Kick-off: collaborative arm with hand

Our customer runs returns and repacking benches with its own staff beside the machines, and pays for every repair. The goods (batteries, tubes, small bottles) are shaped for a human hand. It wants a white six-axis collaborative arm with a five-finger right hand, 200 a year.

**Work**
- Payload 6 kg at the tool face, hand included, centre of mass up to 80 mm beyond it. Two shifts a day.
- With the tool pointing down and its face 200 mm above the worktop, it works from 300 to 800 mm from the column's axis, all round.
- Main axes at least 100°/s, wrist axes 250°/s.
- The hand holds 0.8 kg in its fist, closes within 1.5 s, and keeps its grip when power fails. A knocked finger must give way, not break.

**Place**
- The foot bolts to existing frames: four M8 on a 192 mm circle. The worktop, 25 mm thick, has its upper face 160 mm above the frame. It closes in two halves round a 200 mm opening, and the base stays below its upper face.
- Supply 48 V DC, 720 W; external controller on CAN.
- Tool face to ISO 9409-1-50-4-M6, since other tools will be used.
- Indoors, 10 to 35 °C, cardboard dust, damp cloths.
- At most 35 kg, so that two people can lift it.

**People**
- ISO 10218-1. A stop must work without software and despite one fault. A trapped person must be freed without drive power.
- No gap over 4 mm at the arm's joints, and no loose cable between base and wrist.

**Money**
- Works cost about €15,000 with the hand.
- Any joint's drive is changed on site, with hand tools, in half a day.

We have our own machining, assembly and test, and regular suppliers for castings, forgings, sheet metal, welding, mouldings, printed plastics, gears, springs, coatings and electronics.

The designer's answer:

**What the bench asks of the joints**

1. **Link lengths.** I take 510 mm from shoulder to elbow, 390 mm to the wrist centre and 114 mm to the tool face. With the tool down at the required height, the wrist centre is 218 mm above the shoulder axis. It then reaches √(900² − 218²) = 873 mm out, or about 890 mm from the column with the tool axis 180 mm to the side.

2. **Worst load.** The arm is stretched level. I estimate the links at 4.4, 4.3, 4.0 and 3.1 kg, centred 0.255, 0.55, 0.79 and 0.93 m out.
   - J2: (6 × 1.094 + 9.5) × 9.81 = 158 N m.
   - J3, worked the same way: about 60 N m.
   - J4: the load hangs √(150² + 194²) = 245 mm off its axis, so 14.4 N m plus about 4.6 N m for the wrist makes 19 N m.

**Folding close to the column**

3. **Links side by side.** A pick at 300 mm folds the elbow to about 140°. In a layout with both limbs in one plane, two 100 mm limbs at the remaining 40° overlap out to 50 / sin 20° = 146 mm from the elbow, so it would need a long fork. I put the upper arm beside the shoulder and bring the forearm back past it. J3 turns ±150°.

4. **An offset wrist.** J6 stands 150 mm beside the forearm, with J5's drive lying across the forearm's end. The wrist can then swing ±150° past the forearm. The price is that the three wrist axes do not meet in a point, so the controller must solve the angles by iteration.

**Joints that can be changed as units**

5. **Gearing.** A planetary gear with 5 arcminutes of play would cost less, but gives 1.5 mm at 1,014 mm. I buy hollow strain wave units, whose crossed roller bearings also carry the next link. Frameless motors drive them:

| Joint | Unit, ratio | Needed | Continuous | Speed |
|---|---|---|---|---|
| J1 | 32, 80:1 | no weight | 127 N m | 180°/s |
| J2 | 32, 120:1 | 158 N m | 177 N m | 120°/s |
| J3 | 25, 80:1 | 60 N m | 78 N m | 180°/s |
| J4 to J6 | 17, 80:1 | 19 N m at most | 22 N m | 300°/s |

   J1 carries no weight about its axis, so I gear it for speed.

6. **Cartridges.** Reducer, motor, brake, encoders and board are built and run in on the bench, then bolted in with twelve screws. Three drive sizes and one board design for all six joints keep the customer's spares few.

7. **Brakes.** They close by springs. J2's holds 1.8 × 120 = 216 N m, J3's 1.1 × 80 = 88 N m and the small ones 0.3 × 80 = 24 N m, before gear friction. Even 20% weak, they give 173, 70 and 19.2 N m for loads of 158, 60 and 19 N m. On estimated masses that does not yet show that J2 and J4 hold, so the links must be weighed before release. In an emergency stop, gear friction adds to the brake. Even 20% strong, they then stay below what the joints take, on J2 and J4 to J6 only just:
   - J2: 2.16 × 120 / 0.65 = 399 N m. Its screws' friction holds about 415 N m, its reducer 459 N m at peak.
   - J1: 2.16 × 80 / 0.7 = 247 N m of 395 N m.
   - J3: 1.32 × 80 / 0.7 = 151 N m of 178 N m.
   - J4 to J6: 0.36 × 80 / 0.7 = 41 N m of 43 N m.

   Brakes of 4, 2.2 and 0.6 N m would stop the arm sooner, but overload every one of these joints.

8. **Feeling contact.** Six torque sensors would weigh on the €15,000. Each joint instead has one encoder on the rotor and one on the output. The reducer's wind-up between them, with the motor current, gives the torque, though more coarsely.

**Light links with no cable outside**

9. **Sand-cast A356, nominal wall 4.5 mm.** The upper arm from solid would start as 650 × 156 × 61 mm, or 17 kg of aluminium, for a link under 5 kg. Die-casting tools do not suit 200 a year. Only seats, rims, bores and threads are machined.

10. **A spar in the upper arm.** With the tool turned outwards, the load's line passes about 400 mm beside the upper arm's middle and twists it with 6 × 9.81 × 0.4 = 24 N m. An open trough is weak in twist, so a cast 5 mm spar closes it to a tube.

11. **Covers.** Moulded white ABS needs no paint. The upper arm's cover is located by its middle screws. Over 359 mm and 30 K it grows about 0.6 mm more than the casting, and slots under the other screws allow it. Its screws have a nylon patch, because liquid threadlocker cracks ABS.

12. **Seams.** Each joint gap is 1.5 mm, filled by a 2 mm felt ring squeezed by a quarter.

13. **Wiring.** Eight fine-stranded wires run from board to board as one twisted bundle. They pass the joints through 10 mm bores, where they twist instead of bending.

**Stopping without software**

14. Each channel of the stop button drops one of two series switches in the 48 V line, and one of two series relays feeding the brakes, the gate drivers and the hand. A processor checks both channels before a restart, but is not needed for the stop. A button on the base feeds the brake supply while 48 V stays off, to free a person.

**A hand that holds without power**

15. **Worm drives.** Spur gears would need a brake on each finger. A 25:1 worm with a 4.9° lead locks itself once friction exceeds 0.09. Each of six 12 mm gear motors gives 0.065 × 25 × 0.32 = 0.52 N m. I rate the joints at 0.4 N m. They turn at 300 × 6 / 25 = 72°/s, so a finger's 85° takes 1.2 s.

16. **A slipping clutch.** A locked worm would pass a knock straight into its teeth. A friction clutch between wheel and finger slips at 0.7 N m, or 93 N on the worm. The motor's thrust bearing takes 150 N.

17. **One motor for two joints.** A steel link bends each fingertip with its knuckle, which saves five motors. A small spring takes up the play of the pins.

18. **Making the hand.** Knuckles and phalanges are investment cast in A356 and their bores reamed. Shells and coupling are sintered PA12, with no moulds to pay for. The coupling leans the hand 53° from the tool axis. Three M6 screws hold the whole hand; one is reached through the converter's box.

**How the pieces are made**

- Base and five links: sand cast, milled, painted.
- Five covers: moulded, with a foam gasket dispensed on the rim.
- Motor housings, shafts, collars, encoder hubs, tool drum and flange: turned aluminium.
- Base floor, connector panel, base ring: laser-cut sheet.
- Worms: turned stainless, hardened. Wheels: hobbed bronze.
- Bought: reducers, motors, brakes, bearings, code rings, read heads, gear motors, connectors and standard fasteners.

**Order of assembly and service**

1. Build and run in the six cartridges.
2. Bolt J1 into the base and the shoulder to its output, working through the cover's opening while J2 is out. Add J2 and the upper arm.
3. On the bench, join forearm, J4, elbow and J3. Bolt this group to the upper arm.
4. Add J5, wrist, J6, drum and flange, threading each harness. Close the base and covers.
5. Build the fingers, screw them to the palm frame, add coupling and shells, and bolt the hand on.

In service J1 comes out after J2, J4 after J3, and J5 after J6. No drive needs more than one other removed.

**Check against the brief**

- Working area: met, about 230 to 890 mm. J1 turns ±270°.
- Payload: met in continuous torque at every joint. J2 has 12% in hand, on estimated link masses. J4's output bearing also takes up to about 42 N m of tilt, to be checked against its maker's rating.
- Speeds: met, 120°/s or more and 300°/s. J1 and J2 at full load and speed together exceed 720 W, so the controller must share the power.
- Mass: met, 30.6 kg estimated.
- Base below the worktop's upper face: met, 155 mm with screw heads. Its 166 mm ring fits the 200 mm opening, and its connector housing ends at 128 mm, under the worktop's 135 mm. The upper arm passes 17 mm above the worktop, too little for a hand, so the risk assessment must cover it.
- Room for a forearm on the worktop: not met. It needs 120 mm (ISO 13854), so the shoulder must grow by 120 − 17 = 103 mm; the working area then starts at about 295 mm, still inside the 300 mm asked.
- Foot, tool face, supply and CAN: met, with four 9 mm holes on 192 mm, four M6 on 50 mm, 48 V × 15 A = 720 W, and a bus socket wired to all six drives.
- Joint gaps: met, 1.5 mm or less. No cable between base and wrist: met. The hand's own cable loops outside, beyond the wrist.
- Closing time: met, 1.2 s.
- Fist load: met by calculation. Even at a 90 mm lever, 7.8 / 4 × 0.09 = 0.18 N m a finger, of 0.4 N m rated. Slippery goods are to be tested.
- Grip without power and yielding fingers: to be tested, since both rest on friction. Sideways knocks: not met, since the clutch gives only in bending; the knuckles need mounts that yield sideways.
- ISO 10218-1 and the two-channel stop: not met, since a release button that sticks feeds the brakes past both relays. With that cured as below, the stop is to be tested, above all that both 48 V switches open reliably. Contact forces on people are not shown either: they must be measured, and the sensing of contact laid out to survive one fault.
- Freeing a person: not met yet, and to be tested once changed. The release button lies below the worktop, so it must be kept within reach, and needs the 24 V supply; with all power off, the brakes stay shut. Two buttons in series must replace it at the bench's front edge, on an armoured lead, since a crushed one could also keep the brakes fed after a stop. A battery must back up the 24 V of these buttons and the drive boards, but not of the relays, which must still shut the brakes when the mains fail. From the hand's grip, a person is freed by pulling each finger past its clutch, with 0.7 / 0.04 = 18 N at its middle joint, 40 mm from the knuckle; this too is to be tested.
- Emergency stops: load on reducers and screws not shown. The sums give 399 of 415 N m on J2 and 41 of 43 N m on the small joints, but rest on assumed friction in gears and screws, which must be measured. Such weak brakes take longer to stop the arm; how long and how far it runs on at full load is to be tested.
- Two shifts, 10 to 35 °C, dust and damp cloths: to be tested. I claim no IP number.
- Half-day drive change: to be tested. Some contacts must be pushed out of their housings to free a harness, and the joint's zero, good to 0.2° from its dowel, must be recalibrated.
- €15,000: not costed. Sand castings, shared drives and boards, sintered hand parts and the missing torque sensors serve it.

**To do next**

The model that follows has neither the taller shoulder nor the new freeing circuit nor the yielding knuckle mounts yet. Four things hold up its release:

1. Redraw the shoulder casting and lengthen its cable. Then check the folded arm at 300 mm, where J3 will stand at 149° of its 150°, and the closed hand while the arm moves.
2. Work out the freeing circuit and the size of its battery, rewire it, and try it with the mains off.
3. Weigh the links, measure the friction in gears and screws, and lay out the sensing of contact to survive one fault. Then try emergency stops at full load, and contact with people.
4. Redraw the knuckles' mounts.

design.py (build123d, millimetres) builds the pieces and their assembly, and ends with product, the parts list, where each made piece names the folder of its shop programs. Its other words: bodies: what moves as one, the first standing still; joins: how the copies of a body hold; joints: a tree, each at 0 in the pose drawn; loops: pins that close a linkage; couples: gears, screws, belts and cables; springs: their two ends; order: each copy with the way it comes from, and how far; show: about six seconds of the product at work; stands: false if it is held, hung or bolted down; mounted: what a wall, door or bench holds; yearly: how many are made in a year; spec: the ratings, loads, sizes and flows of such a product; drives: what moves each axis; tools: tool points with their payload; harnesses: wires and cables with their ends, holds and runs, cut to length. Part 1 of 3:

FILE: design.py
"""Six-axis collaborative arm with a five-finger hand."""

import functools
import math
from types import SimpleNamespace as Sizes

from build123d import *


# Skeleton. With the arm upright, J1, J4 and J6 run along Z, and J2, J3 and J5 along X.
SHOULDER_HEIGHT = 256  # mounting face to J2
UPPER_ARM, FOREARM = 510, 390
J4_OFFSET, J6_OFFSET = 30, 150  # sideways from J1, and from J4
FLANGE_REACH = 114  # J5 to the tool face
POSE = (13, 22, 94, -17, 68, 0)
TRAVEL = (270, 150, 150, 270, 150, 360)  # each way from upright
SEAM, FELT = 1.5, 2  # the gap between two links, and the felt ring that it squeezes by a quarter
LEAD_IN = 0.5
FIT, WIDE_FIT = 0.03, 0.1  # a pilot is this much under its bore, up to 100 mm and over
BOND = 0.05  # play of a bonded seat
PRESS, SLIP = 0.02, 0.02  # a pressed seat is this much tight; a dowel has this much play in the part that comes off
OUTPUT_SLIP = 0.1  # play of the dowel on a reducer's output, whose maker places it within 0.05 of the pilot

# Metric screws: pitch, clearance hole, head diameter, key. Those that go into metal are set with medium-strength threadlocker; those of the ABS covers have a dry nylon patch instead.
PITCH = {1.6: 0.35, 2: 0.4, 2.5: 0.45, 3: 0.5, 4: 0.7, 5: 0.8, 6: 1}
CLEAR = {1.6: 1.8, 2: 2.4, 2.5: 2.7, 3: 3.4, 4: 4.5, 5: 5.5, 6: 6.6, 8: 9}
HEAD = {1.6: 3, 2: 3.8, 2.5: 4.5, 3: 5.5, 4: 7, 5: 8.5, 6: 10}
KEY = {1.6: 1.5, 2: 1.5, 2.5: 2, 3: 2.5, 4: 3, 5: 4, 6: 5}

# Joint drives, in three sizes. Z = 0 is the seat of the reducer's flange, the output looks up
DRIVE_AMPS, PEAK_AMPS = 15, 30  # a drive board's phase current: without end, and for two seconds
LARGE = Sizes(frame=32, od=147, ft=11, pcd=132, m=5, body=115, depth=32.5, out_z=25, length=65.5, bore=36, shaft=44, out_d=97, out_pcd=72, in_d=54, in_pcd=45, in_m=4,
              stator=100, stack=15, stack_top=-41, ends=6, air_d=75, hub=62, rim=2.5, slots=24, poles=28,
              sleeve=121, can=106, flange=8, land=17, web=8, brake=78, brake_h=16, flange_screw=30, out_screw=16, in_screw=25, keeper=(2.5, 12),
              series="high-torque hollow unit", ratio=120, efficiency=0.65, gear_nm=(178, 459), motor_nm=2.4, motor_amps=15.8, rpm=2400, brake_nm=1.8, grams=(3060, 900, 400, 506, 177, 380, 40))
MEDIUM = Sizes(frame=25, od=115, ft=9, pcd=102, m=4, body=90, depth=27.5, out_z=21, length=55.5, bore=29, shaft=35, out_d=76, out_pcd=57, in_d=42, in_pcd=35.5, in_m=3,
               stator=85, stack=13, stack_top=-35, ends=5.5, air_d=63, hub=51, rim=2.2, slots=18, poles=20,
               sleeve=94, can=91, flange=4, land=14, web=8, brake=66, brake_h=16, flange_screw=20, out_screw=14, in_screw=20, keeper=(2.5, 12),
               series="high-torque hollow unit", ratio=80, efficiency=0.7, gear_nm=(82, 178), motor_nm=1.4, motor_amps=9.2, rpm=2400, brake_nm=1.1, grams=(1428, 420, 200, 334, 120, 260, 30))
SMALL = Sizes(frame=17, od=84, ft=7, pcd=74, m=3, body=64, depth=28.5, out_z=20, length=56.5, bore=19, shaft=24, out_d=54, out_pcd=40, in_d=32, in_pcd=25.5, in_m=3,
              stator=60, stack=10, stack_top=-39, ends=4.5, air_d=43, hub=33, rim=1.8, slots=18, poles=20,
              sleeve=68, can=65, flange=3, land=12, web=7, brake=60, brake_h=16, flange_screw=16, out_screw=12, in_screw=20, keeper=(2, 8),
              series="hollow unit", ratio=80, efficiency=0.7, gear_nm=(22, 43), motor_nm=0.5, motor_amps=5.5, rpm=4000, brake_nm=0.3, grams=(680, 200, 120, 140, 54, 190, 22))
DRIVE_SIZES = (LARGE, MEDIUM, SMALL)
SWIVEL = Sizes(**vars(LARGE) | dict(ratio=80, efficiency=0.7, gear_nm=(153, 395)))  # J1: geared for speed; its output bearing takes 580 N m of tilt, more than J2's brake gives
BOLTS, BOLT_START = 12, 15  # on the reducer's flange and on its output; a dowel on +X clocks each
KEEPER_START = 90  # two screws that hold the cartridge together on the bench
INPUT_BOLTS = 6
PILOT = 2  # the output stands this deep in the next link
BEARING = Sizes(bore=17, od=26, width=5, inner=19.9, seat=17.01)  # 6803, on a k5 seat
TUBE_BEARING = Sizes(bore=12, od=18, width=4, inner=13.9, seat=17.99)  # 6701, in an M6 seat
TAIL = Sizes(bore=13, shoulder=19.5, flats=15.6, hexagon=10, end=15, end_length=5)  # the rotor shaft's rear end: a hexagon for the brake, then a seat for the encoder hub
TUBE, TUBE_WALL = 12, 1
COLLAR = Sizes(lip=1, neck=17, seat=7.5, mouth=2.5)
GUIDE = Sizes(d=14.4, bore=TUBE - 0.1, seat=4.5, mouth=3, round=1.8)  # acetal: tight enough to grip the steel tube in a hot drive
ENCODER = Sizes(hub=22, web=(1, 3), track=7.5, gap=0.5, output_d=31, motor_bore=32.5, motor_d=44, head=(6, 7), heads=(12, -12, 19))  # two heads on the output's ring cancel its run-out
REAR_WALL = 7
LEAD_HOLE = 7
BOARD = Sizes(d=62, hole=15.5, t=1.6, pcd=54, post=12, tie_post=25, notch=24, notch_w=9)
HEAT_BRIDGE = Sizes(width=19, inner=9, foot=23, outer=30.5, shelf=3, pad=1, squeezed=0.8, grip=6, screws=((-5, 26.5), (5, 26.5)))  # takes the transistors' 4 W to the housing, about 3.5 K/W
BRAKE_SCREW, BRAKE_START = 16, 30
for s in (*DRIVE_SIZES, SWIVEL):
    s.unit = f"{s.frame} fast" if s is SWIVEL else s.frame
    s.input_end = s.out_z + 1 - s.length
    s.stack_end = s.stack_top - s.stack
    s.hub_end = s.stack_end - 2
    s.floor = s.stack_end - s.ends - 2
    s.rear = s.floor - REAR_WALL
    s.brake_end = s.rear - s.brake_h
    s.brake_pcd = s.brake - 8
    s.tail_end = s.rear - TAIL.hexagon - TAIL.end_length
    s.track = s.brake_end - ENCODER.track
    s.board = s.brake_end - BOARD.post
    s.tube_top, s.tube_end = s.out_z + 1.5 + COLLAR.seat, s.track - 0.5 - GUIDE.seat
    s.lead_r = (s.stator / 2 - s.rim + s.air_d / 2 + 1.3) / 2
    s.skirt = s.od + 1
    s.eye = s.shaft + 7
    s.recess = s.eye + 3
    s.out_thread = 2 * s.m + 2
    s.dowel = 4 * s.m
    s.dowel_depth = s.dowel - s.flange - 4
    s.keeper_grip = s.keeper[1] - 1.3 * s.keeper[0]
    s.nm_per_amp = s.motor_nm / s.motor_amps * s.ratio * s.efficiency
    s.rated = min(s.gear_nm[0], int(s.nm_per_amp * min(s.motor_amps, DRIVE_AMPS)))
    s.peak = min(s.gear_nm[1], int(s.nm_per_amp * PEAK_AMPS))
    s.amps = round(s.rated / s.nm_per_amp, 1)

# Where each drive's seat and each seam lie along the joint's axis
J1_SEAT = 132  # above the mounting face
J2_SEAT, J3_SEAT, J4_SEAT, J5_SEAT, J6_SEAT = -70, -64, 155, 70, 57
J5_SEAM, J6_SEAM = 82, 75
CLOCKING = {"J1": 0, "J2": 0, "J3": 180, "J4": 180, "J5": 0, "J6": 180}  # turns each board's plugs toward their cables
BLUE_RING = Sizes(d=100, h=6, room=96.6, room_h=2.6)  # the status light's opal lens
LAMP = Sizes(bore=84.8, d=96, t=0.8, way=44, way_d=5.5, way_depth=26)  # its ring of diodes, and the hole for their leads

# Link skins, each symmetric about Y = 0. A row is one section: its inner point (x, z), its outer point (x, z), half its depth, how full its outer half is,
# and, if any, how far its widest line lies inward of its middle.
CAST_WALL, COVER_WALL = 4.5, 2.5
SHOULDER_ROWS = ((-61, -104, 61, -104, 61, 2), (-61, -94, 61, -88, 61, 2), (-61, -85, 68, -50, 67, 2.1),
                 (-61, -81, 72, 0, 73, 2.15), (-61.5, -79, 61, 51, 77, 2.15), (-62.5, -78, 25, 77, 78, 2.1), (-64, -78, -20, 78, 78, 2),
                 (-65.5, -78, -65.5, 78, 78, 2))
UPPER_ARM_ROWS = ((-60, 78, -60, -78, 78, 2, 0), (-64, 78, -110, -79, 78, 2, 0), (-68, 81, -160, -76, 77, 2.1, 1), (-72, 87, -183, -40, 75, 2.6, 6),
                  (-75, 96, -183, 15, 69, 3, 10), (-77, 112, -179, 78, 61, 2.8, 9), (-78, 155, -175, 155, 56, 2.6, 8), (-80, 230, -173, 230, 54, 2.5, 8),
                  (-82, 310, -171, 310, 53, 2.5, 8), (-84, 385, -170, 385, 52.5, 2.5, 8), (-84, 425, -169, 450, 54, 2.6, 8), (-77, 442, -169, 510, 58, 2.7, 5),
                  (-70, 448, -157, 554, 60, 2.2, 1), (-64, 449.5, -118, 569.5, 60.5, 2, 0), (-58, 449.5, -58, 570.5, 60.5, 2, 0))
ELBOW_ROWS = ((-93, 60.5, -93, -60.5, 60.5, 2), (-76, 60.5, -55, -60.5, 60.5, 2), (-61, 61, -10, -60, 60, 2), (-53, 66, 36, -44, 58, 2),
              (-51, 78, 55, 5, 55, 2), (-50, 100, 54, 70, 52, 2), (-50, 130, 51, 125, 50, 2), (-50, 155, 50, 155, 50, 2))
FOREARM_ROWS = ((50, -235, -50, -235, 50, 2), (51, -212, -48, -212, 49, 2), (54, -175, -41, -175, 46, 2), (57, -135, -36, -135, 43, 2),
                (61, -104, -32, -104, 42, 2), (65, -82, -48, -80, 43, 2.2), (70, -65, -66, -48, 44, 2.7), (75, -55, -70, 0, 44, 3),
                (78, -49, -56, 36, 44, 2.5), (80, -46, -5, 43, 44.5, 2), (82, -45, 45, 45, 45, 2), (85, -45, 85, 45, 45, 2))
WRIST = Sizes(mouth=45, belly=((46.4, 42), (45.3, -20), (43, -71)), step=(39.3, -77), step_blend=7, neck=39, top=-84, crown=2, corner=3, stub_end=43.5, blend=15)
SKIN_STOCK, BORE_STOCK = 3, 2.5  # a skin runs this far past its seam; a bore is cored this much small

# Covers. deck: the face that the screws clamp, looking out; zone: the side view (x, z, corner radius) of what is cover;
# screws: (u, v) on the deck and the way each pocket opens; slip: how far the cover's rim stands off the casting, on its gasket.
GASKET = 0.5
X_OUT, X_IN = dict(x_dir=(0, 0, 1), z_dir=(1, 0, 0)), dict(x_dir=(0, 0, 1), z_dir=(-1, 0, 0))
Z_IN = dict(x_dir=(1, 0, 0), z_dir=(0, 0, -1))


def both_sides(*spots):
    return [(u, side * v, side * way) for u, v, way in spots for side in ((1, -1) if v else (1,))]


SHOULDER_DECK, UPPER_ARM_DECK, ELBOW_DECK, FOREARM_DECK, WRIST_DECK = 31, -122, -30, 0, -48
SHOULDER_COVER = Sizes(deck=Plane((SHOULDER_DECK, 0, 0), **X_OUT), m=3, wall=COVER_WALL, slip=(GASKET, 0, GASKET), screws=both_sides((52, 36, 40), (-4, 62, 90), (-51, 53, 110)),
                       zone=((SHOULDER_DECK, 100), (SHOULDER_DECK, -68, 10), (100, -84), (100, 100)))
COVER_SLOT, COVER_HELD = 6.5, 288  # the upper arm's cover is located by its middle screws, and grows in slots under the others
UPPER_ARM_COVER = Sizes(deck=Plane((UPPER_ARM_DECK, 0, 0), **X_IN), m=4, wall=3.2, slip=(-GASKET, 0, 0),
                        screws=both_sides((-71, 0, 180), (32, 67, 80), (168, 50, 90), (COVER_HELD, 47, 90), (398, 47.5, 90), (487, 52, 90), (555, 22, 25)),
                        zone=((UPPER_ARM_DECK, -100), (UPPER_ARM_DECK, 600), (-210, 600), (-210, -100)))
ELBOW_COVER = Sizes(deck=Plane((0, 0, ELBOW_DECK), **Z_IN), m=3, wall=COVER_WALL, slip=(GASKET, 0, -GASKET), screws=both_sides((-16, 42, 85), (32, 0, 0)),
                    zone=((-44, -85), (-32, ELBOW_DECK, 8), (80, ELBOW_DECK), (80, -85)))
FOREARM_COVER = Sizes(deck=Plane((FOREARM_DECK, 0, 0), **X_IN), m=3, wall=COVER_WALL, slip=(-GASKET, 0, GASKET), screws=both_sides((38.5, 0, 0), (-100, 35, 90)),
                      zone=((FOREARM_DECK, 70), (FOREARM_DECK, -180, 30), (-90, -215), (-90, 70)))
WRIST_COVER = Sizes(deck=Plane((0, 0, WRIST_DECK), **Z_IN), m=3, wall=COVER_WALL, slip=(0, 0, -1.4 * GASKET), screws=both_sides((-31.5, 10, 160)),
                    zone=((-50, -74), (40, 23, 12), (70, 23), (70, -110), (-70, -110), (-70, -74)))
POCKET_FLOOR, LUG_DEPTH, COVER_SCREW = 3, 14, 10
WRIST_LUG_DEPTH = 8  # tapped through, and 5 mm clear of J6's board
SPAR = Sizes(face=-116, t=5, start=100, end=436, window=30, windows=(200, 340), lug_depth=20)  # closes the upper arm to a tube, against twist
SPOKE, CLIP_STATIONS = 5, (130, 270, 410)

# Base, sunk below the table
BASE = Sizes(foot=216, foot_h=13, pcd=192, bolt=8, dowel=6, r=81, floor_d=162, floor_t=1.5, floor_pcd=153, recess=3.5, mouth=145, ring_d=166, ring_t=4, ring_pcd=155)
POD = Sizes(z=74, d=108, face=140, bore=90, pcd=99, panel_t=2, post=50, board_d=86, board_pcd=77, board_flat=35)
PANEL_SOCKETS, RELEASE_BUTTON = ((0, 22), (-16, -8), (4, -24)), (20, 0)  # supply, controller bus, stop button
PANEL_HOLE = 16.2  # M16 thread of an M12 panel socket, and of a 16 mm push button

# Tool end. The face is ISO 9409-1-50-4-M6.
DRUM = Sizes(d=90, bore=70, floor=81, top=98, pcd=80, screws=6, socket_z=87, flat=44.3, sockets=(150, 90))
TOOL = Sizes(d=63, rim=104, pcd=50, m=6, recess=31.5, recess_h=6, dowel=6)

# Each drive's seat, in the link that houses it and in the link on its output
J1_IN_BASE, J1_IN_SHOULDER = Plane.XY.offset(J1_SEAT), Plane.XY.offset(J1_SEAT - SHOULDER_HEIGHT)
J2_IN_SHOULDER = J2_IN_UPPER_ARM = Plane((J2_SEAT, 0, 0), **X_IN)
J3_IN_ELBOW, J3_IN_UPPER_ARM = Plane((J3_SEAT - J4_OFFSET, 0, 0), **X_IN), Plane((J3_SEAT, 0, UPPER_ARM), **X_IN)
J4_IN_FOREARM, J4_IN_ELBOW = Plane((0, 0, J4_SEAT - FOREARM), **Z_IN), Plane((0, 0, J4_SEAT), **Z_IN)
J5_IN_FOREARM, J5_IN_WRIST = Plane((J5_SEAT, 0, 0), **X_OUT), Plane((J5_SEAT - J6_OFFSET, 0, 0), **X_OUT)
J6_IN_WRIST = Plane.XY.offset(J6_SEAT)
PANEL = Plane((POD.face, 0, POD.z), **X_OUT)

# Hand: X runs from the wrist to the knuckles, Y to the thumb's side, Z out of its back
HAND_ROOT, HAND_LEAN = (-17.5, 0, 41), 53  # on the tool face
HAND = Plane(Pos(HAND_ROOT) * Rot(0, -90 - HAND_LEAN, 0))
PALM_ROWS = ((0, -17, 0, 17, 22, 2.4), (11, -19, 11, 16.5, 32, 2.8), (32, -22, 32, 19, 38, 2.9), (58, -25, 58, 18, 41, 3.2), (74, -25, 74, 15, 42, 3.8), (84, -22, 84, 13, 41.5, 4.6))
PALM_WALL, PALM_SEAM = 1.6, -2.2
FRAME = Sizes(low=-4.7, t=3, half=24, front=67, tenon=-13, tenon_half=10, play=0.15)
FRAME_TOP = FRAME.low + FRAME.t
ROOT_SCREWS, SHELL_SCREWS = ((7, -8), (7, 8)), ((72.5, 0), (38, 4), (11, -20))
TONGUE = Sizes(length=13, width=27, low=-12)
HAND_BOARD = Sizes(x0=35, x1=68.5, t=1, lift=3, notch=4.5, screws=((64.5, -19.5), (39, 19.5)))
FINGERS = {"index": (92, 28.5, 63), "middle": (98, 9.5, 67), "ring": (98, -9.5, 98), "little": (91, -28.5, 98)}  # knuckle x, y, and bend
FINGER_RANGE = (15, 100)
SWING_AT, SWING, SWING_RANGE = (24, 20, 0), 82, (20, 90)
THUMB_KNUCKLE, THUMB_BEND, THUMB_RANGE, THUMB_SET = (20, 0, -38), 50, (18, 75), 114  # in the thumb base; its linkage is set back by THUMB_SET
THENAR_ROWS = ((-20, -35, -20, -19.3, 7.8, 2), (-12, -37, -12, -19.3, 8.5, 2.2), (-2, -43, -2, -19.3, 9.5, 2.8), (11, -44.8, 11, -19.3, 9.8, 4))
PROXIMAL, FINGER_NECK, THUMB_NECK = 40, 20, 8
PAD = Sizes(d=14, length=26, tip=5, peg=7, barb=7.6, peg_length=19)
# The wheels are hobbed without a throat, and bed in on their hardened worms, in grease
GEAR = Sizes(module=0.6, teeth=25, worm_d=7, width=4.2, backlash=0.03, thread=(-4.5, 4), collar=-8, journal=5, end=7)
GEAR.lead, GEAR.centres = math.pi * GEAR.module, (GEAR.module * GEAR.teeth + GEAR.worm_d) / 2
GEAR.helix = math.degrees(math.atan(GEAR.module / GEAR.worm_d))
GEARMOTOR = Sizes(d=12, length=28, face=-13, pilot=5, shaft=3, flat=1.2, shaft_length=15, screws=4.5)
FORK = Sizes(inner=4.7, outer=6.2, r=6.6, depth=20.5, drive_pins=(-4.3, 4.3), tongue=3, play=0.25, tip_r=5.2)
KNUCKLE = Sizes(back=-9, front=8.2, left=-8.3, right=10.3, gap=(-6.25, 7.8), milled=-7.5, relief=0.3, hood=8.9, tab=-21.5, tab_top=1.3, screws=((-17.5, -4.5), (-17.5, 4.5)))
KEEL = Sizes(half=4.2, top=-14, low=-17.2, trough=9, bearing_t=2.5, bearing_top=3.8)  # guards the worm, and carries the bearing of its free end
CLUTCH = Sizes(barrel=6, pitch=0.5, flange=12.6, spring=(6.2, 12.5, 0.7), fitted=0.78, nut=1.7, nut_flats=8)  # 660 N on the wheel: it slips at 0.7 N m, or 93 N on the worm
TIP_SPRING = Sizes(wire=0.4, r=3.3, width=2.5, leg=8.2, slot=2.8, floor=4.2, hole=1, hole_end=9.2)  # 3 to 7 N mm; holds all pins of a finger on their gripping side
LINK = Sizes(y=6.25, t=1.5, crank=5.5, fixed=28, moving=-72, length=38.5, eye=2.2, waist=2.4, pin_head=3.6)
PIN, SMALL_PIN, RUNNING = 3, 2, 0.03
COUPLING = Sizes(d=66, t=9, spigot=4, floor=4, sleeve=10, collar=12, seat=5)
NECK_ROWS = ((-21, 8, 20, 8, 19, 2.4), (-21, 15, 19, 24, 19, 2.4), (-23, 23, 6, 44, 20, 2.4),
             (*(c for z in (17, -17) for c in tuple(HAND.from_local_coords((0, 0, z)))[::2]), 22, 2.4))
BOX = Sizes(at=Plane(Pos(25, 0, 35) * Rot(0, -27, 0)), x=37, y=39, top=-24, rim=14, lid=5, wall=2, corner=4, entry=(10, 11), screws=((14.5, -15.5), (-14.5, 15.5)),
            board=(27, 23), board_t=1.6, board_screws=((-10, -8), (10, 8)), stand=3)
HAND_CABLE = 4.7
CORD_GRIP = Sizes(hole=10, flats=9, head=13, head_t=5.6, tail=8.4, cord=5)


UP, DOWN = (Align.CENTER, Align.CENTER, Align.MIN), (Align.CENTER, Align.CENTER, Align.MAX)
FLIP = Rot(180, 0, 0)


def polar(r, angle):
    return r * math.cos(math.radians(angle)), r * math.sin(math.radians(angle))


def circle_of(pcd, count, start=0):
    return [polar(pcd / 2, start + k * 360 / count) for k in range(count)]


def turned(profile, plane=Plane.XY, mode=Mode.ADD):
    """Revolves (r, z) points about the plane's normal."""
    section = Face(Wire.make_polygon([plane.from_local_coords((r, 0, z)) for r, z in profile]))
    revolve(section, Axis(plane.origin, plane.z_dir), mode=mode)


def broken(profile):
    """A profile whose points (r, z, c) are chamfered by c."""
    out = []
    for k, (r, z, *c) in enumerate(profile):
        for other in (profile[k - 1], profile[(k + 1) % len(profile)]) if c else ():
            share = c[0] / math.hypot(other[0] - r, other[1] - z)
            out.append((r + (other[0] - r) * share, z + (other[1] - z) * share))
        if not c:
            out.append((r, z))
    return out


def bell_mouth(r, z, size, out):
    """A profile's points from the end face at z round into a bore of radius r."""
    return [(r + size - u, z + out * (v - size)) for u, v in (polar(size, angle) for angle in range(90, -1, -15))]


def holes(plane, spots, d, depth):
    """Plain holes that go into the face on this plane."""
    with Locations(*(plane.location * Pos(u, v) for u, v, *_ in spots)):
        Cylinder(d / 2, depth, align=DOWN, mode=Mode.SUBTRACT)


def tapped(plane, spots, m, depth):
    """Blind threads, drilled three pitches deeper."""
    holes(plane, spots, m, depth)
    holes(plane, spots, m - PITCH[m], depth + 3 * PITCH[m])


def facing_back(plane):
    return Plane(plane.location * FLIP)


def outline(points, plane=Plane.XY):
    """A face through points (u, v) or (u, v, corner radius)."""
    face = Face(Wire.make_polygon([(u, v, 0) for u, v, *_ in points]))
    for u, v, *radius in points:
        if radius:
            face = face.fillet_2d(radius[0], [face.vertices().sort_by_distance((u, v, 0))[0]])
    return plane * face


def sections(rows, inset, full_both, count=24):
    """Points on the half sections (Y above 0) of a fair surface that the rows control, moved inward by inset."""
    for _ in range(2):
        cuts = [[p + (q - p) * t for p, q in zip(a, b)] for a, b in zip(rows, rows[1:]) for t in (0.25, 0.75)]
        rows = [rows[0], *cuts[1:-1], rows[-1]]
    rings = []
    for x0, z0, x1, z1, depth, full, *lean in rows:
        middle, half, ring = Vector(x0 + x1, 0, z0 + z1) / 2, Vector(x1 - x0, 0, z1 - z0) / 2, []
        for u, v in circle_of(2, 2 * count):
            n = full if u > 0 or full_both else 2
            size = (abs(u) ** n + abs(v) ** n) ** (1 / n)
            ring.append(middle + (half * u + Vector(0, depth * v, 0)) / size - half.normalized() * sum(lean) * (1 - (u / size) ** 2))
        rings.append(ring)
    net = []
    for k, ring in enumerate(rings):
        middle, points = (ring[0] + ring[count]) / 2, []
        for i, p in enumerate(ring[:count + 1]):
            along = rings[k + 1][i] - rings[k - 1][i] if 0 < k < len(rings) - 1 else (ring[0] - middle).cross(Vector(0, 1, 0))
            normal = along.cross(ring[i + 1] - ring[i - 1]).normalized()
            points.append(p + normal * math.copysign(1, normal.dot(middle - p)) * inset)
        net.append(points)
    return net


@functools.cache
def skin(rows, inset=0, full_both=False):
    """The solid inside the surface through a link's sections."""
    half = Face.make_surface_from_array_of_points(sections(rows, inset, full_both), tol=0.04, min_deg=3, max_deg=3)
    sides = [half, half.mirror(Plane.XZ)]
    mouths = half.edges().sort_by(Axis.Y)[-2:]
    return Solid(Shell(sides + [Face(Wire([edge, edge.mirror(Plane.XZ)])) for edge in mouths]))


@functools.cache
def wrist_skin(inset=0):
    """The J6 barrel, stepped in under its crown and blended into the stub that meets J5."""
    w, mouth_z, stub_x = WRIST, J6_SEAM + SKIN_STOCK, J5_SEAM + SEAM - J6_OFFSET - SKIN_STOCK
    (*belly, step), rim = [(r - inset, z + inset / 4) for r, z in (*w.belly, w.step)], (w.neck - inset, w.top + inset)
    with BuildPart() as body:
        with BuildSketch(Plane.XZ) as side:
            with BuildLine():
                Spline((w.mouth - inset, mouth_z), *belly)
                Polyline(belly[-1], step, rim)
                TangentArc((0, w.top - w.crown + inset), rim, tangent=(1, 0))
                Polyline((0, w.top - w.crown + inset), (0, mouth_z), (w.mouth - inset, mouth_z))
            make_face()
            for corner, radius in ((rim, max(w.corner - inset, 1)), (step, w.step_blend - inset), (belly[-1], w.step_blend - inset)):
                fillet(side.vertices().sort_by_distance((*corner, 0))[0], radius)
        revolve(axis=Axis.Z)
        turned([(0, stub_x), (w.mouth - inset, stub_x), (w.stub_end - inset, 0), (0, 0)], Plane((0, 0, 0), **X_OUT))
        fillet(body.edges(Select.NEW), w.blend)
    return body.part


# ---- Links. A mouth is one end of a link: its drive, its seat's plane, its face, and its bores as (diameter, floor), from the face inward.

def seat_mouth(s, plane, joint, face=None, reach=9):
    """Takes a drive's housing; with a face given, the drive's flange lies sunk behind it."""
    floor, r = -s.flange - s.land, s.sleeve / 2 - BORE_STOCK
    top, rim, seat, skirt = (face or -s.flange) + SKIN_STOCK + 1, s.od / 2 + reach, BORE_STOCK - s.flange, s.skirt / 2 - BORE_STOCK - 1
    return Sizes(drive=s, plane=plane, way=-1, face=face or -s.flange, bores=[(s.skirt, -s.flange)] * bool(face) + [(s.sleeve, floor - 3)], dowel=[polar(s.pcd / 2, CLOCKING[joint])],
                 land=[*([(r, seat), (skirt, seat), (skirt, top)] if face else [(r, top)]), (rim, top), (rim, floor - (rim - r) / 2), (r, floor)])


def output_mouth(s, plane, face=None, skirt=None):
    """A web that is piloted on the reducer's output and faced behind for the screws' heads; a skirt reaches from it to the face."""
    skirt, back, rim, floor = skirt or s.skirt, s.out_z + s.web + SPOT_FACE, s.od / 2 + 5, s.out_z - PILOT
    r, eye, skirted = skirt / 2 - BORE_STOCK, s.eye / 2 - BORE_STOCK, face != floor
    return Sizes(drive=s, plane=plane, way=1, face=face or SEAM - s.flange, bores=[(skirt, floor)] * skirted + [(s.out_d + FIT, s.out_z), (s.eye, back + 1)], dowel=[(s.out_pcd / 2, 0)],
                 land=[(rim, -15), (rim, back), (eye, back), *([(eye, floor - BORE_STOCK), (r, floor - BORE_STOCK), (r, -15)] if skirted else [(eye, -15)])])


def back_face(s):
    return s.out_pcd + HEAD[s.m] + 2


SPOT_FACE = 1.5
J1_SEAM = SWIVEL.out_z - PILOT - SEAM  # the top of the base's ring, above J1's seat
BASE_MOUTHS = [seat_mouth(SWIVEL, J1_IN_BASE, "J1", J1_SEAM - BASE.ring_t)]
SHOULDER = Sizes(skin=functools.partial(skin, SHOULDER_ROWS), cover=SHOULDER_COVER, lugs=LUG_DEPTH,
                 mouths=[output_mouth(SWIVEL, J1_IN_SHOULDER, J1_SEAM + SEAM), seat_mouth(LARGE, J2_IN_SHOULDER, "J2")])
UPPER = Sizes(skin=functools.partial(skin, UPPER_ARM_ROWS), cover=UPPER_ARM_COVER, lugs=SPAR.lug_depth, mouths=[output_mouth(LARGE, J2_IN_UPPER_ARM), output_mouth(MEDIUM, J3_IN_UPPER_ARM)])
ELBOW = Sizes(skin=functools.partial(skin, ELBOW_ROWS), cover=ELBOW_COVER, lugs=LUG_DEPTH,
              mouths=[seat_mouth(MEDIUM, J3_IN_ELBOW, "J3"), output_mouth(SMALL, J4_IN_ELBOW, face=BLUE_RING.h - SMALL.flange)])
FORE = Sizes(skin=functools.partial(skin, FOREARM_ROWS), cover=FOREARM_COVER, lugs=LUG_DEPTH,
             mouths=[seat_mouth(SMALL, J4_IN_FOREARM, "J4"), seat_mouth(SMALL, J5_IN_FOREARM, "J5", J5_SEAM - J5_SEAT)])
WRIST_LINK = Sizes(skin=wrist_skin, cover=WRIST_COVER, lugs=WRIST_LUG_DEPTH,
                   mouths=[output_mouth(SMALL, J5_IN_WRIST, J5_SEAM + SEAM - J5_SEAT, SMALL.body + 3), seat_mouth(SMALL, J6_IN_WRIST, "J6", J6_SEAM - J6_SEAT, 16)])


def zone(cover):
    return Solid.extrude(outline(cover.zone, Plane.XZ.offset(100)), (0, 200, 0))


def tongues(cover, width, start, height, flare=0, closed=False):
    """At each cover screw, a round-nosed prism that runs out through the wall, or a round one if closed."""
    with BuildPart() as prisms:
        with BuildSketch(cover.deck.offset(start)):
            with Locations(*(Pos(u, v) * Rot(0, 0, way) for u, v, way in cover.screws)):
                Circle(width / 2) if closed else SlotCenterPoint((10, 0), (0, 0), width)
        extrude(amount=height, taper=-flare)
    return prisms.part


def upper_arm_ribs():
    """The spar, whose windows carry the core, and spokes behind both webs."""
    with BuildPart() as ribs:
        with BuildSketch(Plane((SPAR.face, 0, 0), **X_OUT)):
            with Locations((SPAR.start, 0)):
                Rectangle(SPAR.end - SPAR.start, 140, align=(Align.MIN, Align.CENTER))
            with Locations(*((z, 0) for z in SPAR.windows)):
                Circle(SPAR.window / 2, mode=Mode.SUBTRACT)
        extrude(amount=SPAR.t)
        for mouth in UPPER.mouths:
            s = mouth.drive
            with BuildSketch(mouth.plane.offset(s.out_z + s.web)):
                with PolarLocations(s.out_pcd / 2 + 8, 6, start_angle=30):
                    Rectangle(s.od / 2 - s.out_pcd / 2 - 4, SPOKE, align=(Align.MIN, Align.CENTER))
            extrude(amount=10)
    return ribs.part


def room(link):
    """What the core leaves hollow in a casting."""
    with BuildPart() as hollow:
        add(link.skin(CAST_WALL))
        for mouth in link.mouths:
            turned(mouth.land, mouth.plane, Mode.SUBTRACT)
        add(tongues(link.cover, 2 * link.cover.m + 3, -link.lugs, link.lugs + BORE_STOCK * (link is UPPER)), mode=Mode.SUBTRACT)
        if link is UPPER:
            add(upper_arm_ribs(), mode=Mode.SUBTRACT)
        if link is SHOULDER:  # way for J1's screws, past J2's seat
            with Locations(J1_IN_SHOULDER.offset(SWIVEL.out_z + SWIVEL.web + SPOT_FACE + 1)):
                Cylinder(back_face(SWIVEL) / 2 + 1, 30, align=UP)
    return hollow.part


def machine(mouth):
    """Faces, bores, chamfers and drills one mouth."""
    s, level, reach = mouth.drive, mouth.face, mouth.bores[0][0] / 2 + 20
    profile = [(0, level - mouth.way * 8), (reach, level - mouth.way * 8), (reach, level)]
    for d, floor in mouth.bores:
        profile += [(d / 2, level, LEAD_IN), (d / 2, floor)]
        level = floor
    turned(broken(profile + [(0, level)]), mouth.plane, Mode.SUBTRACT)
    if mouth.way < 0:
        tapped(mouth.plane.offset(-s.flange), circle_of(s.pcd, BOLTS, BOLT_START), s.m, flange_thread(s))
        holes(mouth.plane.offset(-s.flange), mouth.dowel, s.m, s.dowel_depth)
    else:
        back = mouth.plane.offset(s.out_z + s.web + 2)
        holes(back, [(0, 0)], back_face(s), 2)
        holes(back, circle_of(s.out_pcd, BOLTS, BOLT_START), CLEAR[s.m], s.web + 3)
        holes(back, mouth.dowel, s.m + OUTPUT_SLIP, s.web + 3)


def flange_thread(s):
    return s.flange_screw - s.ft - s.flange + 1.5


COVER_THREAD = COVER_SCREW - POCKET_FLOOR + 1.5


def casting(link):
    with BuildPart() as part:
        add(link.skin())
        add(room(link), mode=Mode.SUBTRACT)
        add(zone(link.cover), mode=Mode.SUBTRACT)
        for mouth in link.mouths:
            machine(mouth)
        tapped(link.cover.deck, link.cover.screws, link.cover.m, COVER_THREAD)
    return part.part


def radial(r, angle, z):
    """The plane that touches a barrel of radius r."""
    return Plane((*polar(r, angle), z), x_dir=(0, 0, 1), z_dir=(*polar(1, angle), 0))


CLIP_DECK = Plane((SPAR.face, 0, 0), **X_IN)
LAMP_SEAT = J4_IN_FOREARM.offset(-SMALL.flange)


def make_shoulder():
    return casting(SHOULDER)


def make_upper_arm():
    with BuildPart() as part:
        add(casting(UPPER))
        holes(CLIP_DECK, [(z, 0) for z in CLIP_STATIONS], 4, SPAR.t)
    return part.part


def make_elbow():
    return casting(ELBOW)


def make_forearm():
    with BuildPart() as part:
        add(casting(FORE))
        holes(LAMP_SEAT, [(LAMP.way, 0)], LAMP.way_d, LAMP.way_depth)
    return part.part


def make_wrist():
    return casting(WRIST_LINK)


# ---- Covers

def cover_zone(cover):
    return zone(cover).moved(Pos(cover.slip))


def pocket_width(cover):
    return HEAD[cover.m] + (COVER_SLOT - cover.m if cover is UPPER_ARM_COVER else 1)


def pockets(cover):
    return tongues(cover, pocket_width(cover), POCKET_FLOOR, 70, 1, cover is WRIST_COVER)


def pocket_walls(cover):
    """They end in feet, which reach through the gasket to the lugs."""
    width = pocket_width(cover) + 3.6
    return tongues(cover, width, GASKET, 70, 1, cover is WRIST_COVER) + tongues(cover, width - 2, 0, GASKET, closed=cover is not UPPER_ARM_COVER)


def screw_holes(cover):
    with BuildPart() as pins:
        with BuildSketch(cover.deck):
            for u, v, _ in cover.screws:
                with Locations((u, v)):
                    SlotOverall(COVER_SLOT, CLEAR[cover.m]) if cover is UPPER_ARM_COVER and u != COVER_HELD else Circle(CLEAR[cover.m] / 2)
        extrude(amount=POCKET_FLOOR)
    return pins.part


def moulding(link):
    """The skin within the cover's zone, with a walled pocket sunk to each screw."""
    cover = link.cover
    with BuildPart() as part:
        add(link.skin())
        add(link.skin(cover.wall), mode=Mode.SUBTRACT)
        add(cover_zone(cover), mode=Mode.INTERSECT)
        with BuildPart():
            add(pocket_walls(cover))
            add(link.skin(cover.wall / 2), mode=Mode.INTERSECT)
        add(pockets(cover), mode=Mode.SUBTRACT)
        add(screw_holes(cover), mode=Mode.SUBTRACT)
    return part.part


def make_shoulder_cover():
    return moulding(SHOULDER)


def make_upper_arm_cover():
    return moulding(UPPER)


def make_elbow_cover():
    return moulding(ELBOW)


def make_forearm_cover():
    return moulding(FORE)


def make_wrist_cap():
    return moulding(WRIST_LINK)


def make_gasket(link):
    """Foam, dispensed on the cover's rim and cured there; the screw pockets bear on their lugs and leave it two thirds as high."""
    cover = link.cover
    with BuildPart() as part:
        add(link.skin(0.2))
        add(link.skin(cover.wall), mode=Mode.SUBTRACT)
        add(zone(cover) - cover_zone(cover), mode=Mode.INTERSECT)
        with BuildPart(mode=Mode.SUBTRACT):
            add(pocket_walls(cover))
            add(link.skin(cover.wall / 2), mode=Mode.INTERSECT)
    return part.part


def seam_ring_sizes(s):
    return s.od + 0.2, s.od + (8 if s is LARGE else 5.4)


def make_seam_ring(s):
    with BuildPart() as part:
        with BuildSketch():
            Circle(seam_ring_sizes(s)[1] / 2)
            Circle(seam_ring_sizes(s)[0] / 2, mode=Mode.SUBTRACT)
        extrude(amount=FELT)
    return part.part


BLUE_RING_PROFILE = broken([(BLUE_RING.room / 2, 0), (BLUE_RING.d / 2, 0), (BLUE_RING.d / 2, BLUE_RING.h - 0.4, 0.3), (SMALL.od / 2 + 3.5, BLUE_RING.h - 0.4),
                            (SMALL.od / 2 + 3.5, BLUE_RING.h - SEAM), ((SMALL.od + 0.1) / 2, BLUE_RING.h - SEAM), ((SMALL.od + 0.1) / 2, BLUE_RING.room_h),
                            (BLUE_RING.room / 2, BLUE_RING.room_h)])


def make_blue_ring():
    with BuildPart() as part:
        turned(BLUE_RING_PROFILE)
    return part.part


def make_lamp_board():
    with BuildPart() as part:
        Cylinder(LAMP.d / 2, LAMP.t, align=UP)
        Hole(LAMP.bore / 2)
    return part.part


# ---- Base

BASE_RIM = J1_SEAT + BASE_MOUTHS[0].face
BASE_TOP, RING_SCREWS = BASE_RIM + SKIN_STOCK, circle_of(BASE.ring_pcd, 6, 30)
J1_THROUGH = circle_of(SWIVEL.pcd, 4, BOLT_START)  # these of J1's threads run right through the seat
FOOT_BOLTS, FOOT_DOWELS = circle_of(BASE.pcd, 4, 45), circle_of(BASE.pcd, 2, 90)
FLOOR_SCREWS, PANEL_SCREWS, PANEL_POSTS = circle_of(BASE.floor_pcd, 4), circle_of(POD.pcd, 4, 45), circle_of(POD.board_pcd, 3)


def base_body():
    with BuildPart() as body:
        turned([(0, -SKIN_STOCK), (BASE.foot / 2, -SKIN_STOCK), (BASE.foot / 2, BASE.foot_h), (BASE.r + 5, BASE.foot_h + 2), (BASE.r, BASE.foot_h + 7),
                (BASE.r, BASE_TOP), (0, BASE_TOP)])
        turned([(0, SKIN_STOCK), (POD.d / 2, SKIN_STOCK), (POD.d / 2, -16), (POD.bore / 2 + CAST_WALL, -24), (POD.bore / 2 + CAST_WALL, -100), (0, -100)], PANEL)
    return body.part


def base_room():
    with BuildPart() as hollow:
        turned([(0, -SKIN_STOCK), (BASE.mouth / 2, -SKIN_STOCK), (BASE.mouth / 2, BASE.foot_h + 2), (BASE.r - CAST_WALL, BASE.foot_h + 7),
                (BASE.r - CAST_WALL, BASE_TOP), (0, BASE_TOP)])
        turned([(0, SKIN_STOCK), (POD.bore / 2, SKIN_STOCK), (POD.bore / 2, -100), (0, -100)], PANEL)
        turned(BASE_MOUTHS[0].land, J1_IN_BASE, Mode.SUBTRACT)
    return hollow.part


def make_base():
    with BuildPart() as part:
        add(base_body())
        add(base_room(), mode=Mode.SUBTRACT)
        split(bisect_by=Plane.XY)
        split(bisect_by=PANEL, keep=Keep.BOTTOM)
        machine(BASE_MOUTHS[0])
        holes(J1_IN_BASE.offset(-SWIVEL.flange), J1_THROUGH, SWIVEL.m, SWIVEL.land + 7)
        holes(Plane.XY.offset(BASE.recess), [(0, 0)], BASE.floor_d, BASE.recess)
        tapped(facing_back(Plane.XY.offset(BASE.recess)), FLOOR_SCREWS, 3, 8)
        holes(Plane.XY.offset(BASE.foot_h + 3), FOOT_BOLTS, CLEAR[BASE.bolt], BASE.foot_h + 3)
        holes(Plane.XY.offset(BASE.foot_h + 3), FOOT_BOLTS, 2 * BASE.bolt, 4)
        holes(facing_back(Plane.XY), FOOT_DOWELS, BASE.dowel, BASE.foot_h + 3)
        tapped(PANEL, PANEL_SCREWS, 3, 8)
        tapped(Plane.XY.offset(BASE_RIM), RING_SCREWS, 3, 7)
    return part.part


def make_base_ring():
    """The dark ring round the column; it covers J1's flange."""
    with BuildPart() as part:
        Cylinder(BASE.ring_d / 2, BASE.ring_t, align=UP)
        Hole(SWIVEL.body / 2 + 0.3)
        holes(Plane.XY.offset(BASE.ring_t), RING_SCREWS, CLEAR[3], BASE.ring_t)
    return part.part


def make_base_floor():
    with BuildPart() as part:
        Cylinder(BASE.floor_d / 2 - 0.5, BASE.floor_t, align=UP)
        holes(Plane.XY.offset(BASE.floor_t), FLOOR_SCREWS, CLEAR[3], BASE.floor_t)
    return part.part


def make_connector_panel():
    with BuildPart() as part:
        Cylinder(POD.d / 2, POD.panel_t, align=UP)
        holes(Plane.XY.offset(POD.panel_t), PANEL_SCREWS + PANEL_POSTS, CLEAR[3], POD.panel_t)
        holes(Plane.XY.offset(POD.panel_t), [*PANEL_SOCKETS, RELEASE_BUTTON], PANEL_HOLE, POD.panel_t)
    return part.part


def make_stop_board():
    with BuildPart() as part:
        Cylinder(POD.board_d / 2, BOARD.t, align=UP)
        split(bisect_by=Plane.YZ.offset(-POD.board_flat))
        holes(Plane.XY.offset(BOARD.t), PANEL_POSTS, 3.2, BOARD.t)
    return part.part


# ---- Joint drives

def housing_profile(s):
    step, winding = -s.depth - 1, s.stator / 2 - s.rim + 1
    sleeve, seat = (s.sleeve - (WIDE_FIT if s.sleeve > 100 else FIT)) / 2, (BEARING.od + FIT) / 2
    return broken([(s.body / 2 + FIT / 2, 0, LEAD_IN), (s.od / 2, 0), (s.od / 2, -s.flange), (sleeve, -s.flange), (sleeve, step - 3, 1),
                   (s.can / 2, step - 3), (s.can / 2, s.rear, 1), (seat, s.rear, 0.3), (seat, s.floor), (winding, s.floor), (winding, s.stack_end),
                   ((s.stator + BOND) / 2, s.stack_end), ((s.stator + BOND) / 2, step, LEAD_IN), (s.body / 2 + FIT / 2, step)])


def make_motor_housing(s):
    with BuildPart() as part:
        turned(housing_profile(s))
        holes(Plane.XY, circle_of(s.pcd, BOLTS, BOLT_START), CLEAR[s.m], s.flange)
        holes(Plane.XY, circle_of(s.pcd, 2, KEEPER_START), s.keeper[0], s.flange)
        holes(Plane.XY, [(s.pcd / 2, 0)], s.m + SLIP, s.flange)
        holes(Plane.XY.offset(s.floor), circle_of(s.brake_pcd, 3, BRAKE_START), 3, REAR_WALL)
        holes(Plane.XY.offset(s.floor), [(-s.lead_r, 0)], LEAD_HOLE, REAR_WALL)
    return part.part


def shaft_profile(s):
    front, shoulder, hub, corners, end = s.input_end + 3, s.stack_top + 2, (s.hub - FIT) / 2, (BEARING.bore - FIT) / 2, (TAIL.end + PRESS) / 2
    return broken([((s.in_d + FIT) / 2, front, LEAD_IN), (hub + 2.5, front), (hub + 2.5, shoulder), (hub, shoulder), (hub, s.hub_end, LEAD_IN), (TAIL.shoulder / 2, s.hub_end),
                   (TAIL.shoulder / 2, s.rear + BEARING.width), (BEARING.seat / 2, s.rear + BEARING.width), (BEARING.seat / 2, s.rear - 0.5), (corners, s.rear - 1),
                   (corners, s.rear - TAIL.hexagon), (end, s.rear - TAIL.hexagon), (end, s.tail_end, 0.3), (TAIL.bore / 2, s.tail_end), (TAIL.bore / 2, s.input_end),
                   ((s.in_d + FIT) / 2, s.input_end)])


def make_rotor_shaft(s):
    with BuildPart() as part:
        turned(shaft_profile(s))
        holes(Plane.XY.offset(s.input_end), circle_of(s.in_pcd, INPUT_BOLTS), CLEAR[s.in_m], s.input_end - s.hub_end)
        with Locations((0, 0, s.rear - 1)), PolarLocations(TAIL.flats / 2, 6):
            Box(2, BEARING.bore, 30, align=(Align.MIN, Align.CENTER, Align.MAX), mode=Mode.SUBTRACT)
    return part.part


def encoder_hub_profile():
    """Z = 0 is the brake's rear face. It is pressed up to the shaft's hexagon, and carries the motor's code ring and the cable tube's bearing."""
    e, b, front = ENCODER, TUBE_BEARING, SMALL.brake_h - TAIL.hexagon
    return broken([(TAIL.end / 2, front, 0.2), (e.hub / 2, front, 0.3), (e.hub / 2, -e.web[0]), (e.motor_d / 2, -e.web[0]), (e.motor_d / 2, -e.web[1]), ((e.motor_bore - FIT) / 2, -e.web[1]),
                   ((e.motor_bore - FIT) / 2, -b.width, 0.3), (b.seat / 2, -b.width, 0.3), (b.seat / 2, 0), (b.seat / 2 - 1, 0), (b.seat / 2 - 1, 0.5), (TAIL.end / 2, 0.5)])


def make_encoder_hub():
    with BuildPart() as part:
        turned(encoder_hub_profile())
    return part.part


def collar_profile(s):
    """Its lip lies in the output's recess, under the next link's web; the tube is pressed in up to the bell mouth."""
    lip, rim, seat, bore, top = (s.recess - FIT) / 2, s.eye / 2 - 0.5, (TUBE - PRESS) / 2, TUBE / 2 - TUBE_WALL, s.tube_top + COLLAR.mouth
    return broken([(s.shaft / 2 + 0.7, s.out_z - COLLAR.lip), (lip, s.out_z - COLLAR.lip), (lip, s.out_z), (rim, s.out_z), (rim, s.out_z + 4.5, LEAD_IN), (COLLAR.neck / 2, s.out_z + 4.5),
                   (COLLAR.neck / 2, top, LEAD_IN), *bell_mouth(bore, top, COLLAR.mouth - 0.3, 1), (bore, s.tube_top), (seat, s.tube_top), (seat, s.tube_top - COLLAR.seat, 0.3),
                   (s.shaft / 2 + 0.7, s.tube_top - COLLAR.seat)])


def make_tube_collar(s):
    with BuildPart() as part:
        turned(collar_profile(s))
    return part.part


def ring(inner, outer, low, high, mode=Mode.ADD):
    turned([(inner / 2, low), (outer / 2, low), (outer / 2, high), (inner / 2, high)], mode=mode)


def tube_profile(s):
    return broken([(TUBE / 2 - TUBE_WALL, s.tube_end), (TUBE / 2, s.tube_end, 0.3), (TUBE / 2, s.tube_top, 0.3), (TUBE / 2 - TUBE_WALL, s.tube_top)])


def make_cable_tube(s):
    with BuildPart() as part:
        turned(tube_profile(s))
    return part.part


GUIDE_PROFILE = broken([(GUIDE.bore / 2, GUIDE.seat, 0.3), (GUIDE.d / 2, GUIDE.seat), (GUIDE.d / 2, -GUIDE.mouth, 0.2), *bell_mouth(TUBE / 2 - TUBE_WALL, -GUIDE.mouth, GUIDE.round, -1),
                        (TUBE / 2 - TUBE_WALL, 0), (GUIDE.bore / 2, 0)])


def make_cable_guide():
    """Caps the tube's rear end and lines the hole in the board."""
    with BuildPart() as part:
        turned(GUIDE_PROFILE)
    return part.part


BRIDGE_TOP = BOARD.post - HEAT_BRIDGE.squeezed
BRIDGE_SECTION = [(HEAT_BRIDGE.foot, 0), (HEAT_BRIDGE.outer, 0), (HEAT_BRIDGE.outer, BRIDGE_TOP), (HEAT_BRIDGE.inner, BRIDGE_TOP),
                  (HEAT_BRIDGE.inner, BRIDGE_TOP - HEAT_BRIDGE.shelf), (HEAT_BRIDGE.foot, BRIDGE_TOP - HEAT_BRIDGE.shelf)]


def make_heat_bridge():
    """Stands on the brake, and reaches over the code rings to the back of the board's transistors."""
    h = HEAT_BRIDGE
    with BuildPart() as part:
        with BuildSketch(Plane.YZ):
            Polygon(*BRIDGE_SECTION, align=None)
        extrude(amount=h.width / 2, both=True)
        holes(Plane.XY.offset(BRIDGE_TOP), h.screws, CLEAR[2.5], BRIDGE_TOP)
        holes(Plane.XY.offset(BRIDGE_TOP), h.screws, HEAD[2.5] + 0.5, BRIDGE_TOP - h.grip)
    return part.part


def make_thermal_pad():
    h = HEAT_BRIDGE
    with BuildPart() as part:
        with BuildSketch(), Locations((0, (h.inner + h.outer - 1) / 2)):
            RectangleRounded(h.width, h.outer - h.inner - 1, 1)
        extrude(amount=h.pad)
    return part.part


def make_drive_board():
    with BuildPart() as part:
        with BuildSketch():
            Circle(BOARD.d / 2)
            Circle(BOARD.hole / 2, mode=Mode.SUBTRACT)
            with Locations((-BOARD.notch - 5, 0)):  # way for the motor's and the brake's leads
                RectangleRounded(10, BOARD.notch_w + 4, 2, mode=Mode.SUBTRACT)
        extrude(amount=BOARD.t)
        holes(Plane.XY.offset(BOARD.t), circle_of(BOARD.pcd, 3), CLEAR[2.5], BOARD.t)
    return part.part


def make_reducer_housing(s):
    with BuildPart() as part:
        turned(broken([(s.shaft / 2 + 0.45, -s.depth), (s.body / 2, -s.depth, 0.8), (s.body / 2, 0), (s.od / 2, 0), (s.od / 2, s.ft, LEAD_IN), (s.body / 2, s.ft),
                       (s.body / 2, s.out_z - 3, 0.8), (s.out_d / 2 + 0.2, s.out_z - 3), (s.out_d / 2 + 0.2, 2), (s.shaft / 2 + 0.45, 2)]))
        holes(Plane.XY.offset(s.ft), circle_of(s.pcd, BOLTS, BOLT_START), s.m + 0.5, s.ft)
        holes(Plane.XY.offset(s.ft), [(s.pcd / 2, 0)], s.m + SLIP, s.ft)
        holes(Plane.XY.offset(s.ft), circle_of(s.pcd, 2, KEEPER_START), CLEAR[s.keeper[0]], s.ft)
        holes(Plane.XY.offset(s.ft), circle_of(s.pcd, 2, KEEPER_START), HEAD[s.keeper[0]] + 0.5, s.ft - s.keeper_grip)
    return part.part


def make_reducer_output(s):
    with BuildPart() as part:
        turned(broken([(s.shaft / 2 + 0.45, 2.2), (s.out_d / 2, 2.2), (s.out_d / 2, s.out_z, LEAD_IN), (s.recess / 2, s.out_z), (s.recess / 2, s.out_z - COLLAR.lip),
                       (s.shaft / 2 + 0.45, s.out_z - COLLAR.lip)]))
        holes(Plane.XY.offset(s.out_z), circle_of(s.out_pcd, BOLTS, BOLT_START) + [(s.out_pcd / 2, 0)], s.m, s.out_thread)
    return part.part


def make_wave_generator(s):
    with BuildPart() as part:
        ring(s.bore, s.shaft, s.input_end, s.out_z + 1)
        ring(s.bore, s.in_d, s.input_end, -s.depth - 0.4)
        holes(facing_back(Plane.XY.offset(s.input_end)), circle_of(s.in_pcd, INPUT_BOLTS), s.in_m, 2 * s.in_m)
    return part.part


def make_stator(s):
    with BuildPart() as part:
        turned(broken([(s.air_d / 2, s.stack_end), (s.stator / 2, s.stack_end, 0.3), (s.stator / 2, s.stack_top), (s.air_d / 2, s.stack_top)]))
        with BuildSketch(Plane.XY.offset(s.stack_end - s.ends)):  # the coils
            with PolarLocations(s.lead_r, s.slots):
                Rectangle(s.stator / 2 - s.rim - s.air_d / 2 - 1.8, math.pi * s.air_d / s.slots - 0.8)
        extrude(amount=s.stack + 2 * s.ends)
    return part.part


def make_rotor(s):
    with BuildPart() as part:
        with BuildSketch(Plane.XY.offset(s.hub_end)):
            Circle(s.air_d / 2 - 0.6)
            Circle(s.hub / 2, mode=Mode.SUBTRACT)
            with PolarLocations(s.air_d / 2 - 0.6, s.poles):  # between the magnets
                Rectangle(4, 0.6, mode=Mode.SUBTRACT)
        extrude(amount=s.stack + 4)
        chamfer(part.edges().filter_by(GeomType.CIRCLE).sort_by(SortBy.RADIUS)[:2], 0.3)
    return part.part


def make_bearing_ring(b, outside):
    inner, outer = (b.inner + 0.1, b.od) if outside else (b.bore, b.inner)
    with BuildPart() as part:
        turned(broken([(inner / 2, 0, 0.2), (outer / 2, 0, 0.2), (outer / 2, b.width, 0.2), (inner / 2, b.width, 0.2)]))
    return part.part


BRAKE_THREADS = circle_of(BOARD.pcd, 3) + list(HEAT_BRIDGE.screws)
BRAKE_GRIP = BRAKE_SCREW - 6

def make_brake(s):
    """Its front plate holds the bearing's outer ring."""
    with BuildPart() as part:
        ring(BEARING.od - 3, s.brake, s.brake_end, s.rear)
        ring(0, s.brake - 19, s.rear - 6, s.rear - 2, Mode.SUBTRACT)
        spots = circle_of(s.brake_pcd, 3, BRAKE_START)
        holes(Plane.XY.offset(s.rear), spots, CLEAR[3], s.brake_h)
        holes(Plane.XY.offset(s.rear - BRAKE_GRIP), spots, HEAD[3] + 0.7, s.brake_h)
        holes(Plane.XY.offset(s.brake_end + 8), BRAKE_THREADS, 2.5, 8)
        with Locations((8.5 - s.brake / 2, 0, s.rear)):  # groove for the leads
            Box(10, BOARD.notch_w, s.brake_h, align=(Align.MAX, Align.CENTER, Align.MAX), mode=Mode.SUBTRACT)
    return part.part


def flatted_bore(d, flat, z, depth):
    section = Plane.XY.offset(z) * (Face(Wire.make_circle(d / 2)) - Pos(flat + 5, 0) * Face.make_rect(10, 20))
    extrude(section, amount=depth, dir=(0, 0, -1), mode=Mode.SUBTRACT)


def make_brake_disc(s):
    """The hub is bonded on the shaft's hexagon; the disc slides off its spline with the brake."""
    with BuildPart() as part:
        ring(0, s.brake - 20, s.rear - 5.8, s.rear - 2.2)
        ring(0, BEARING.od - 4, s.rear - TAIL.hexagon + 0.3, s.rear - 1)
        hexagon(TAIL.flats + FIT, s.brake_end, s.rear, Mode.SUBTRACT, 30)
    return part.part


def make_motor_code_ring():
    with BuildPart() as part:
        ring(ENCODER.motor_bore, ENCODER.motor_d, 0, ENCODER.track - ENCODER.web[1])
    return part.part


def make_output_code_ring():
    """Its nose stops on the inner ring of the tube's bearing."""
    high = ENCODER.track - TUBE_BEARING.width
    with BuildPart() as part:
        ring(TUBE + SLIP, ENCODER.output_d, 0, high - 0.8)
        ring(TUBE + SLIP, TUBE_BEARING.inner - 0.2, 0, high)
    return part.part


def make_read_head():
    with BuildPart() as part:
        Box(*ENCODER.head, BOARD.post - ENCODER.track - ENCODER.gap, align=UP)
    return part.part


# ---- Tool end

J6_OUTPUT = J6_SEAT + SMALL.out_z
DRUM_PROFILE = broken([((SMALL.out_d + FIT) / 2, J6_OUTPUT - PILOT, LEAD_IN), (SMALL.body / 2, J6_OUTPUT - PILOT), (SMALL.body / 2, J6_SEAM + SEAM), (DRUM.d / 2, J6_SEAM + SEAM, 0.3),
                       (DRUM.d / 2, DRUM.top, LEAD_IN), (DRUM.bore / 2, DRUM.top, LEAD_IN), (DRUM.bore / 2, DRUM.floor), (SMALL.eye / 2, DRUM.floor), (SMALL.eye / 2, J6_OUTPUT),
                       ((SMALL.out_d + FIT) / 2, J6_OUTPUT)])
FLANGE_PROFILE = broken([(0, DRUM.top + 5), (TOOL.pcd / 2 - 6, DRUM.top + 5), (TOOL.pcd / 2 - 6, DRUM.top - 2, LEAD_IN), ((DRUM.bore - FIT) / 2, DRUM.top - 2, LEAD_IN),
                         ((DRUM.bore - FIT) / 2, DRUM.top), (DRUM.d / 2, DRUM.top, LEAD_IN), (DRUM.d / 2, TOOL.rim, 1), (TOOL.d / 2, TOOL.rim), (TOOL.d / 2, FLANGE_REACH, LEAD_IN),
                         (TOOL.recess / 2, FLANGE_REACH, LEAD_IN), (TOOL.recess / 2, FLANGE_REACH - TOOL.recess_h), (0, FLANGE_REACH - TOOL.recess_h)])
DRUM_SCREWS, TOOL_SCREWS, TOOL_DOWEL = circle_of(DRUM.pcd, DRUM.screws), circle_of(TOOL.pcd, 4), [polar(TOOL.pcd / 2, 45)]
DRUM_DOWEL, DRUM_DOWEL_DEPTH = [polar(DRUM.pcd / 2, 30)], 7
DRUM_CLIP = (29.5, 240)  # radius and angle of the screw of the clip that holds the tool's leads
DRUM_PORTS = [radial(DRUM.flat, angle, DRUM.socket_z) for angle in DRUM.sockets]
PORT_THREAD, PORT_PITCH = 10, 0.75  # of an M8 panel socket
FLANGE_GRIP = 2.8


def make_tool_drum():
    with BuildPart() as part:
        turned(DRUM_PROFILE)
        holes(Plane.XY.offset(DRUM.floor), circle_of(SMALL.out_pcd, BOLTS, BOLT_START), CLEAR[SMALL.m], DRUM.floor - J6_OUTPUT)
        holes(Plane.XY.offset(DRUM.floor), [(SMALL.out_pcd / 2, 0)], SMALL.m + OUTPUT_SLIP, DRUM.floor - J6_OUTPUT)
        holes(Plane.XY.offset(DRUM.floor), [polar(*DRUM_CLIP)], 2.5, DRUM.floor - J6_OUTPUT + PILOT)
        tapped(Plane.XY.offset(DRUM.top), DRUM_SCREWS, 3, 8.5)
        holes(Plane.XY.offset(DRUM.top), DRUM_DOWEL, SMALL.m, DRUM_DOWEL_DEPTH)
        for port in DRUM_PORTS:
            with Locations(port):
                Box(30, 30, 2, align=UP, mode=Mode.SUBTRACT)
            holes(port, [(0, 0)], PORT_THREAD, 11)
    return part.part


def make_tool_flange():
    with BuildPart() as part:
        turned(FLANGE_PROFILE)
        holes(Plane.XY.offset(TOOL.rim), DRUM_SCREWS, CLEAR[3], TOOL.rim - DRUM.top)
        holes(Plane.XY.offset(TOOL.rim), DRUM_SCREWS, 6, TOOL.rim - DRUM.top - FLANGE_GRIP)
        holes(Plane.XY.offset(TOOL.rim), DRUM_DOWEL, SMALL.m + SLIP, TOOL.rim - DRUM.top)
        holes(Plane.XY.offset(FLANGE_REACH), TOOL_SCREWS, TOOL.m, FLANGE_REACH - DRUM.top + 2)
        holes(Plane.XY.offset(FLANGE_REACH), TOOL_DOWEL, TOOL.dowel, 8)
    return part.part


# ---- Hand. A finger's pieces are drawn about the pin that they turn on: X along the finger, Y along the pin, Z to its back.

def side_view(points, y0, y1, mode=Mode.ADD):
    """Extrudes an (x, z) outline from y0 to y1."""
    extrude(outline(points, Plane.XZ.offset(-y0)), amount=y1 - y0, dir=(0, 1, 0), mode=mode)


def slot(x0, x1, y0, y1, z0, z1, corner):
    """Cuts the gap between two cheeks, with round corners at its floor x0."""
    extrude(outline([(x0, y0, corner), (x1, y0), (x1, y1), (x0, y1, corner)], Plane.XY.offset(z0)), amount=z1 - z0, dir=(0, 0, 1), mode=Mode.SUBTRACT)
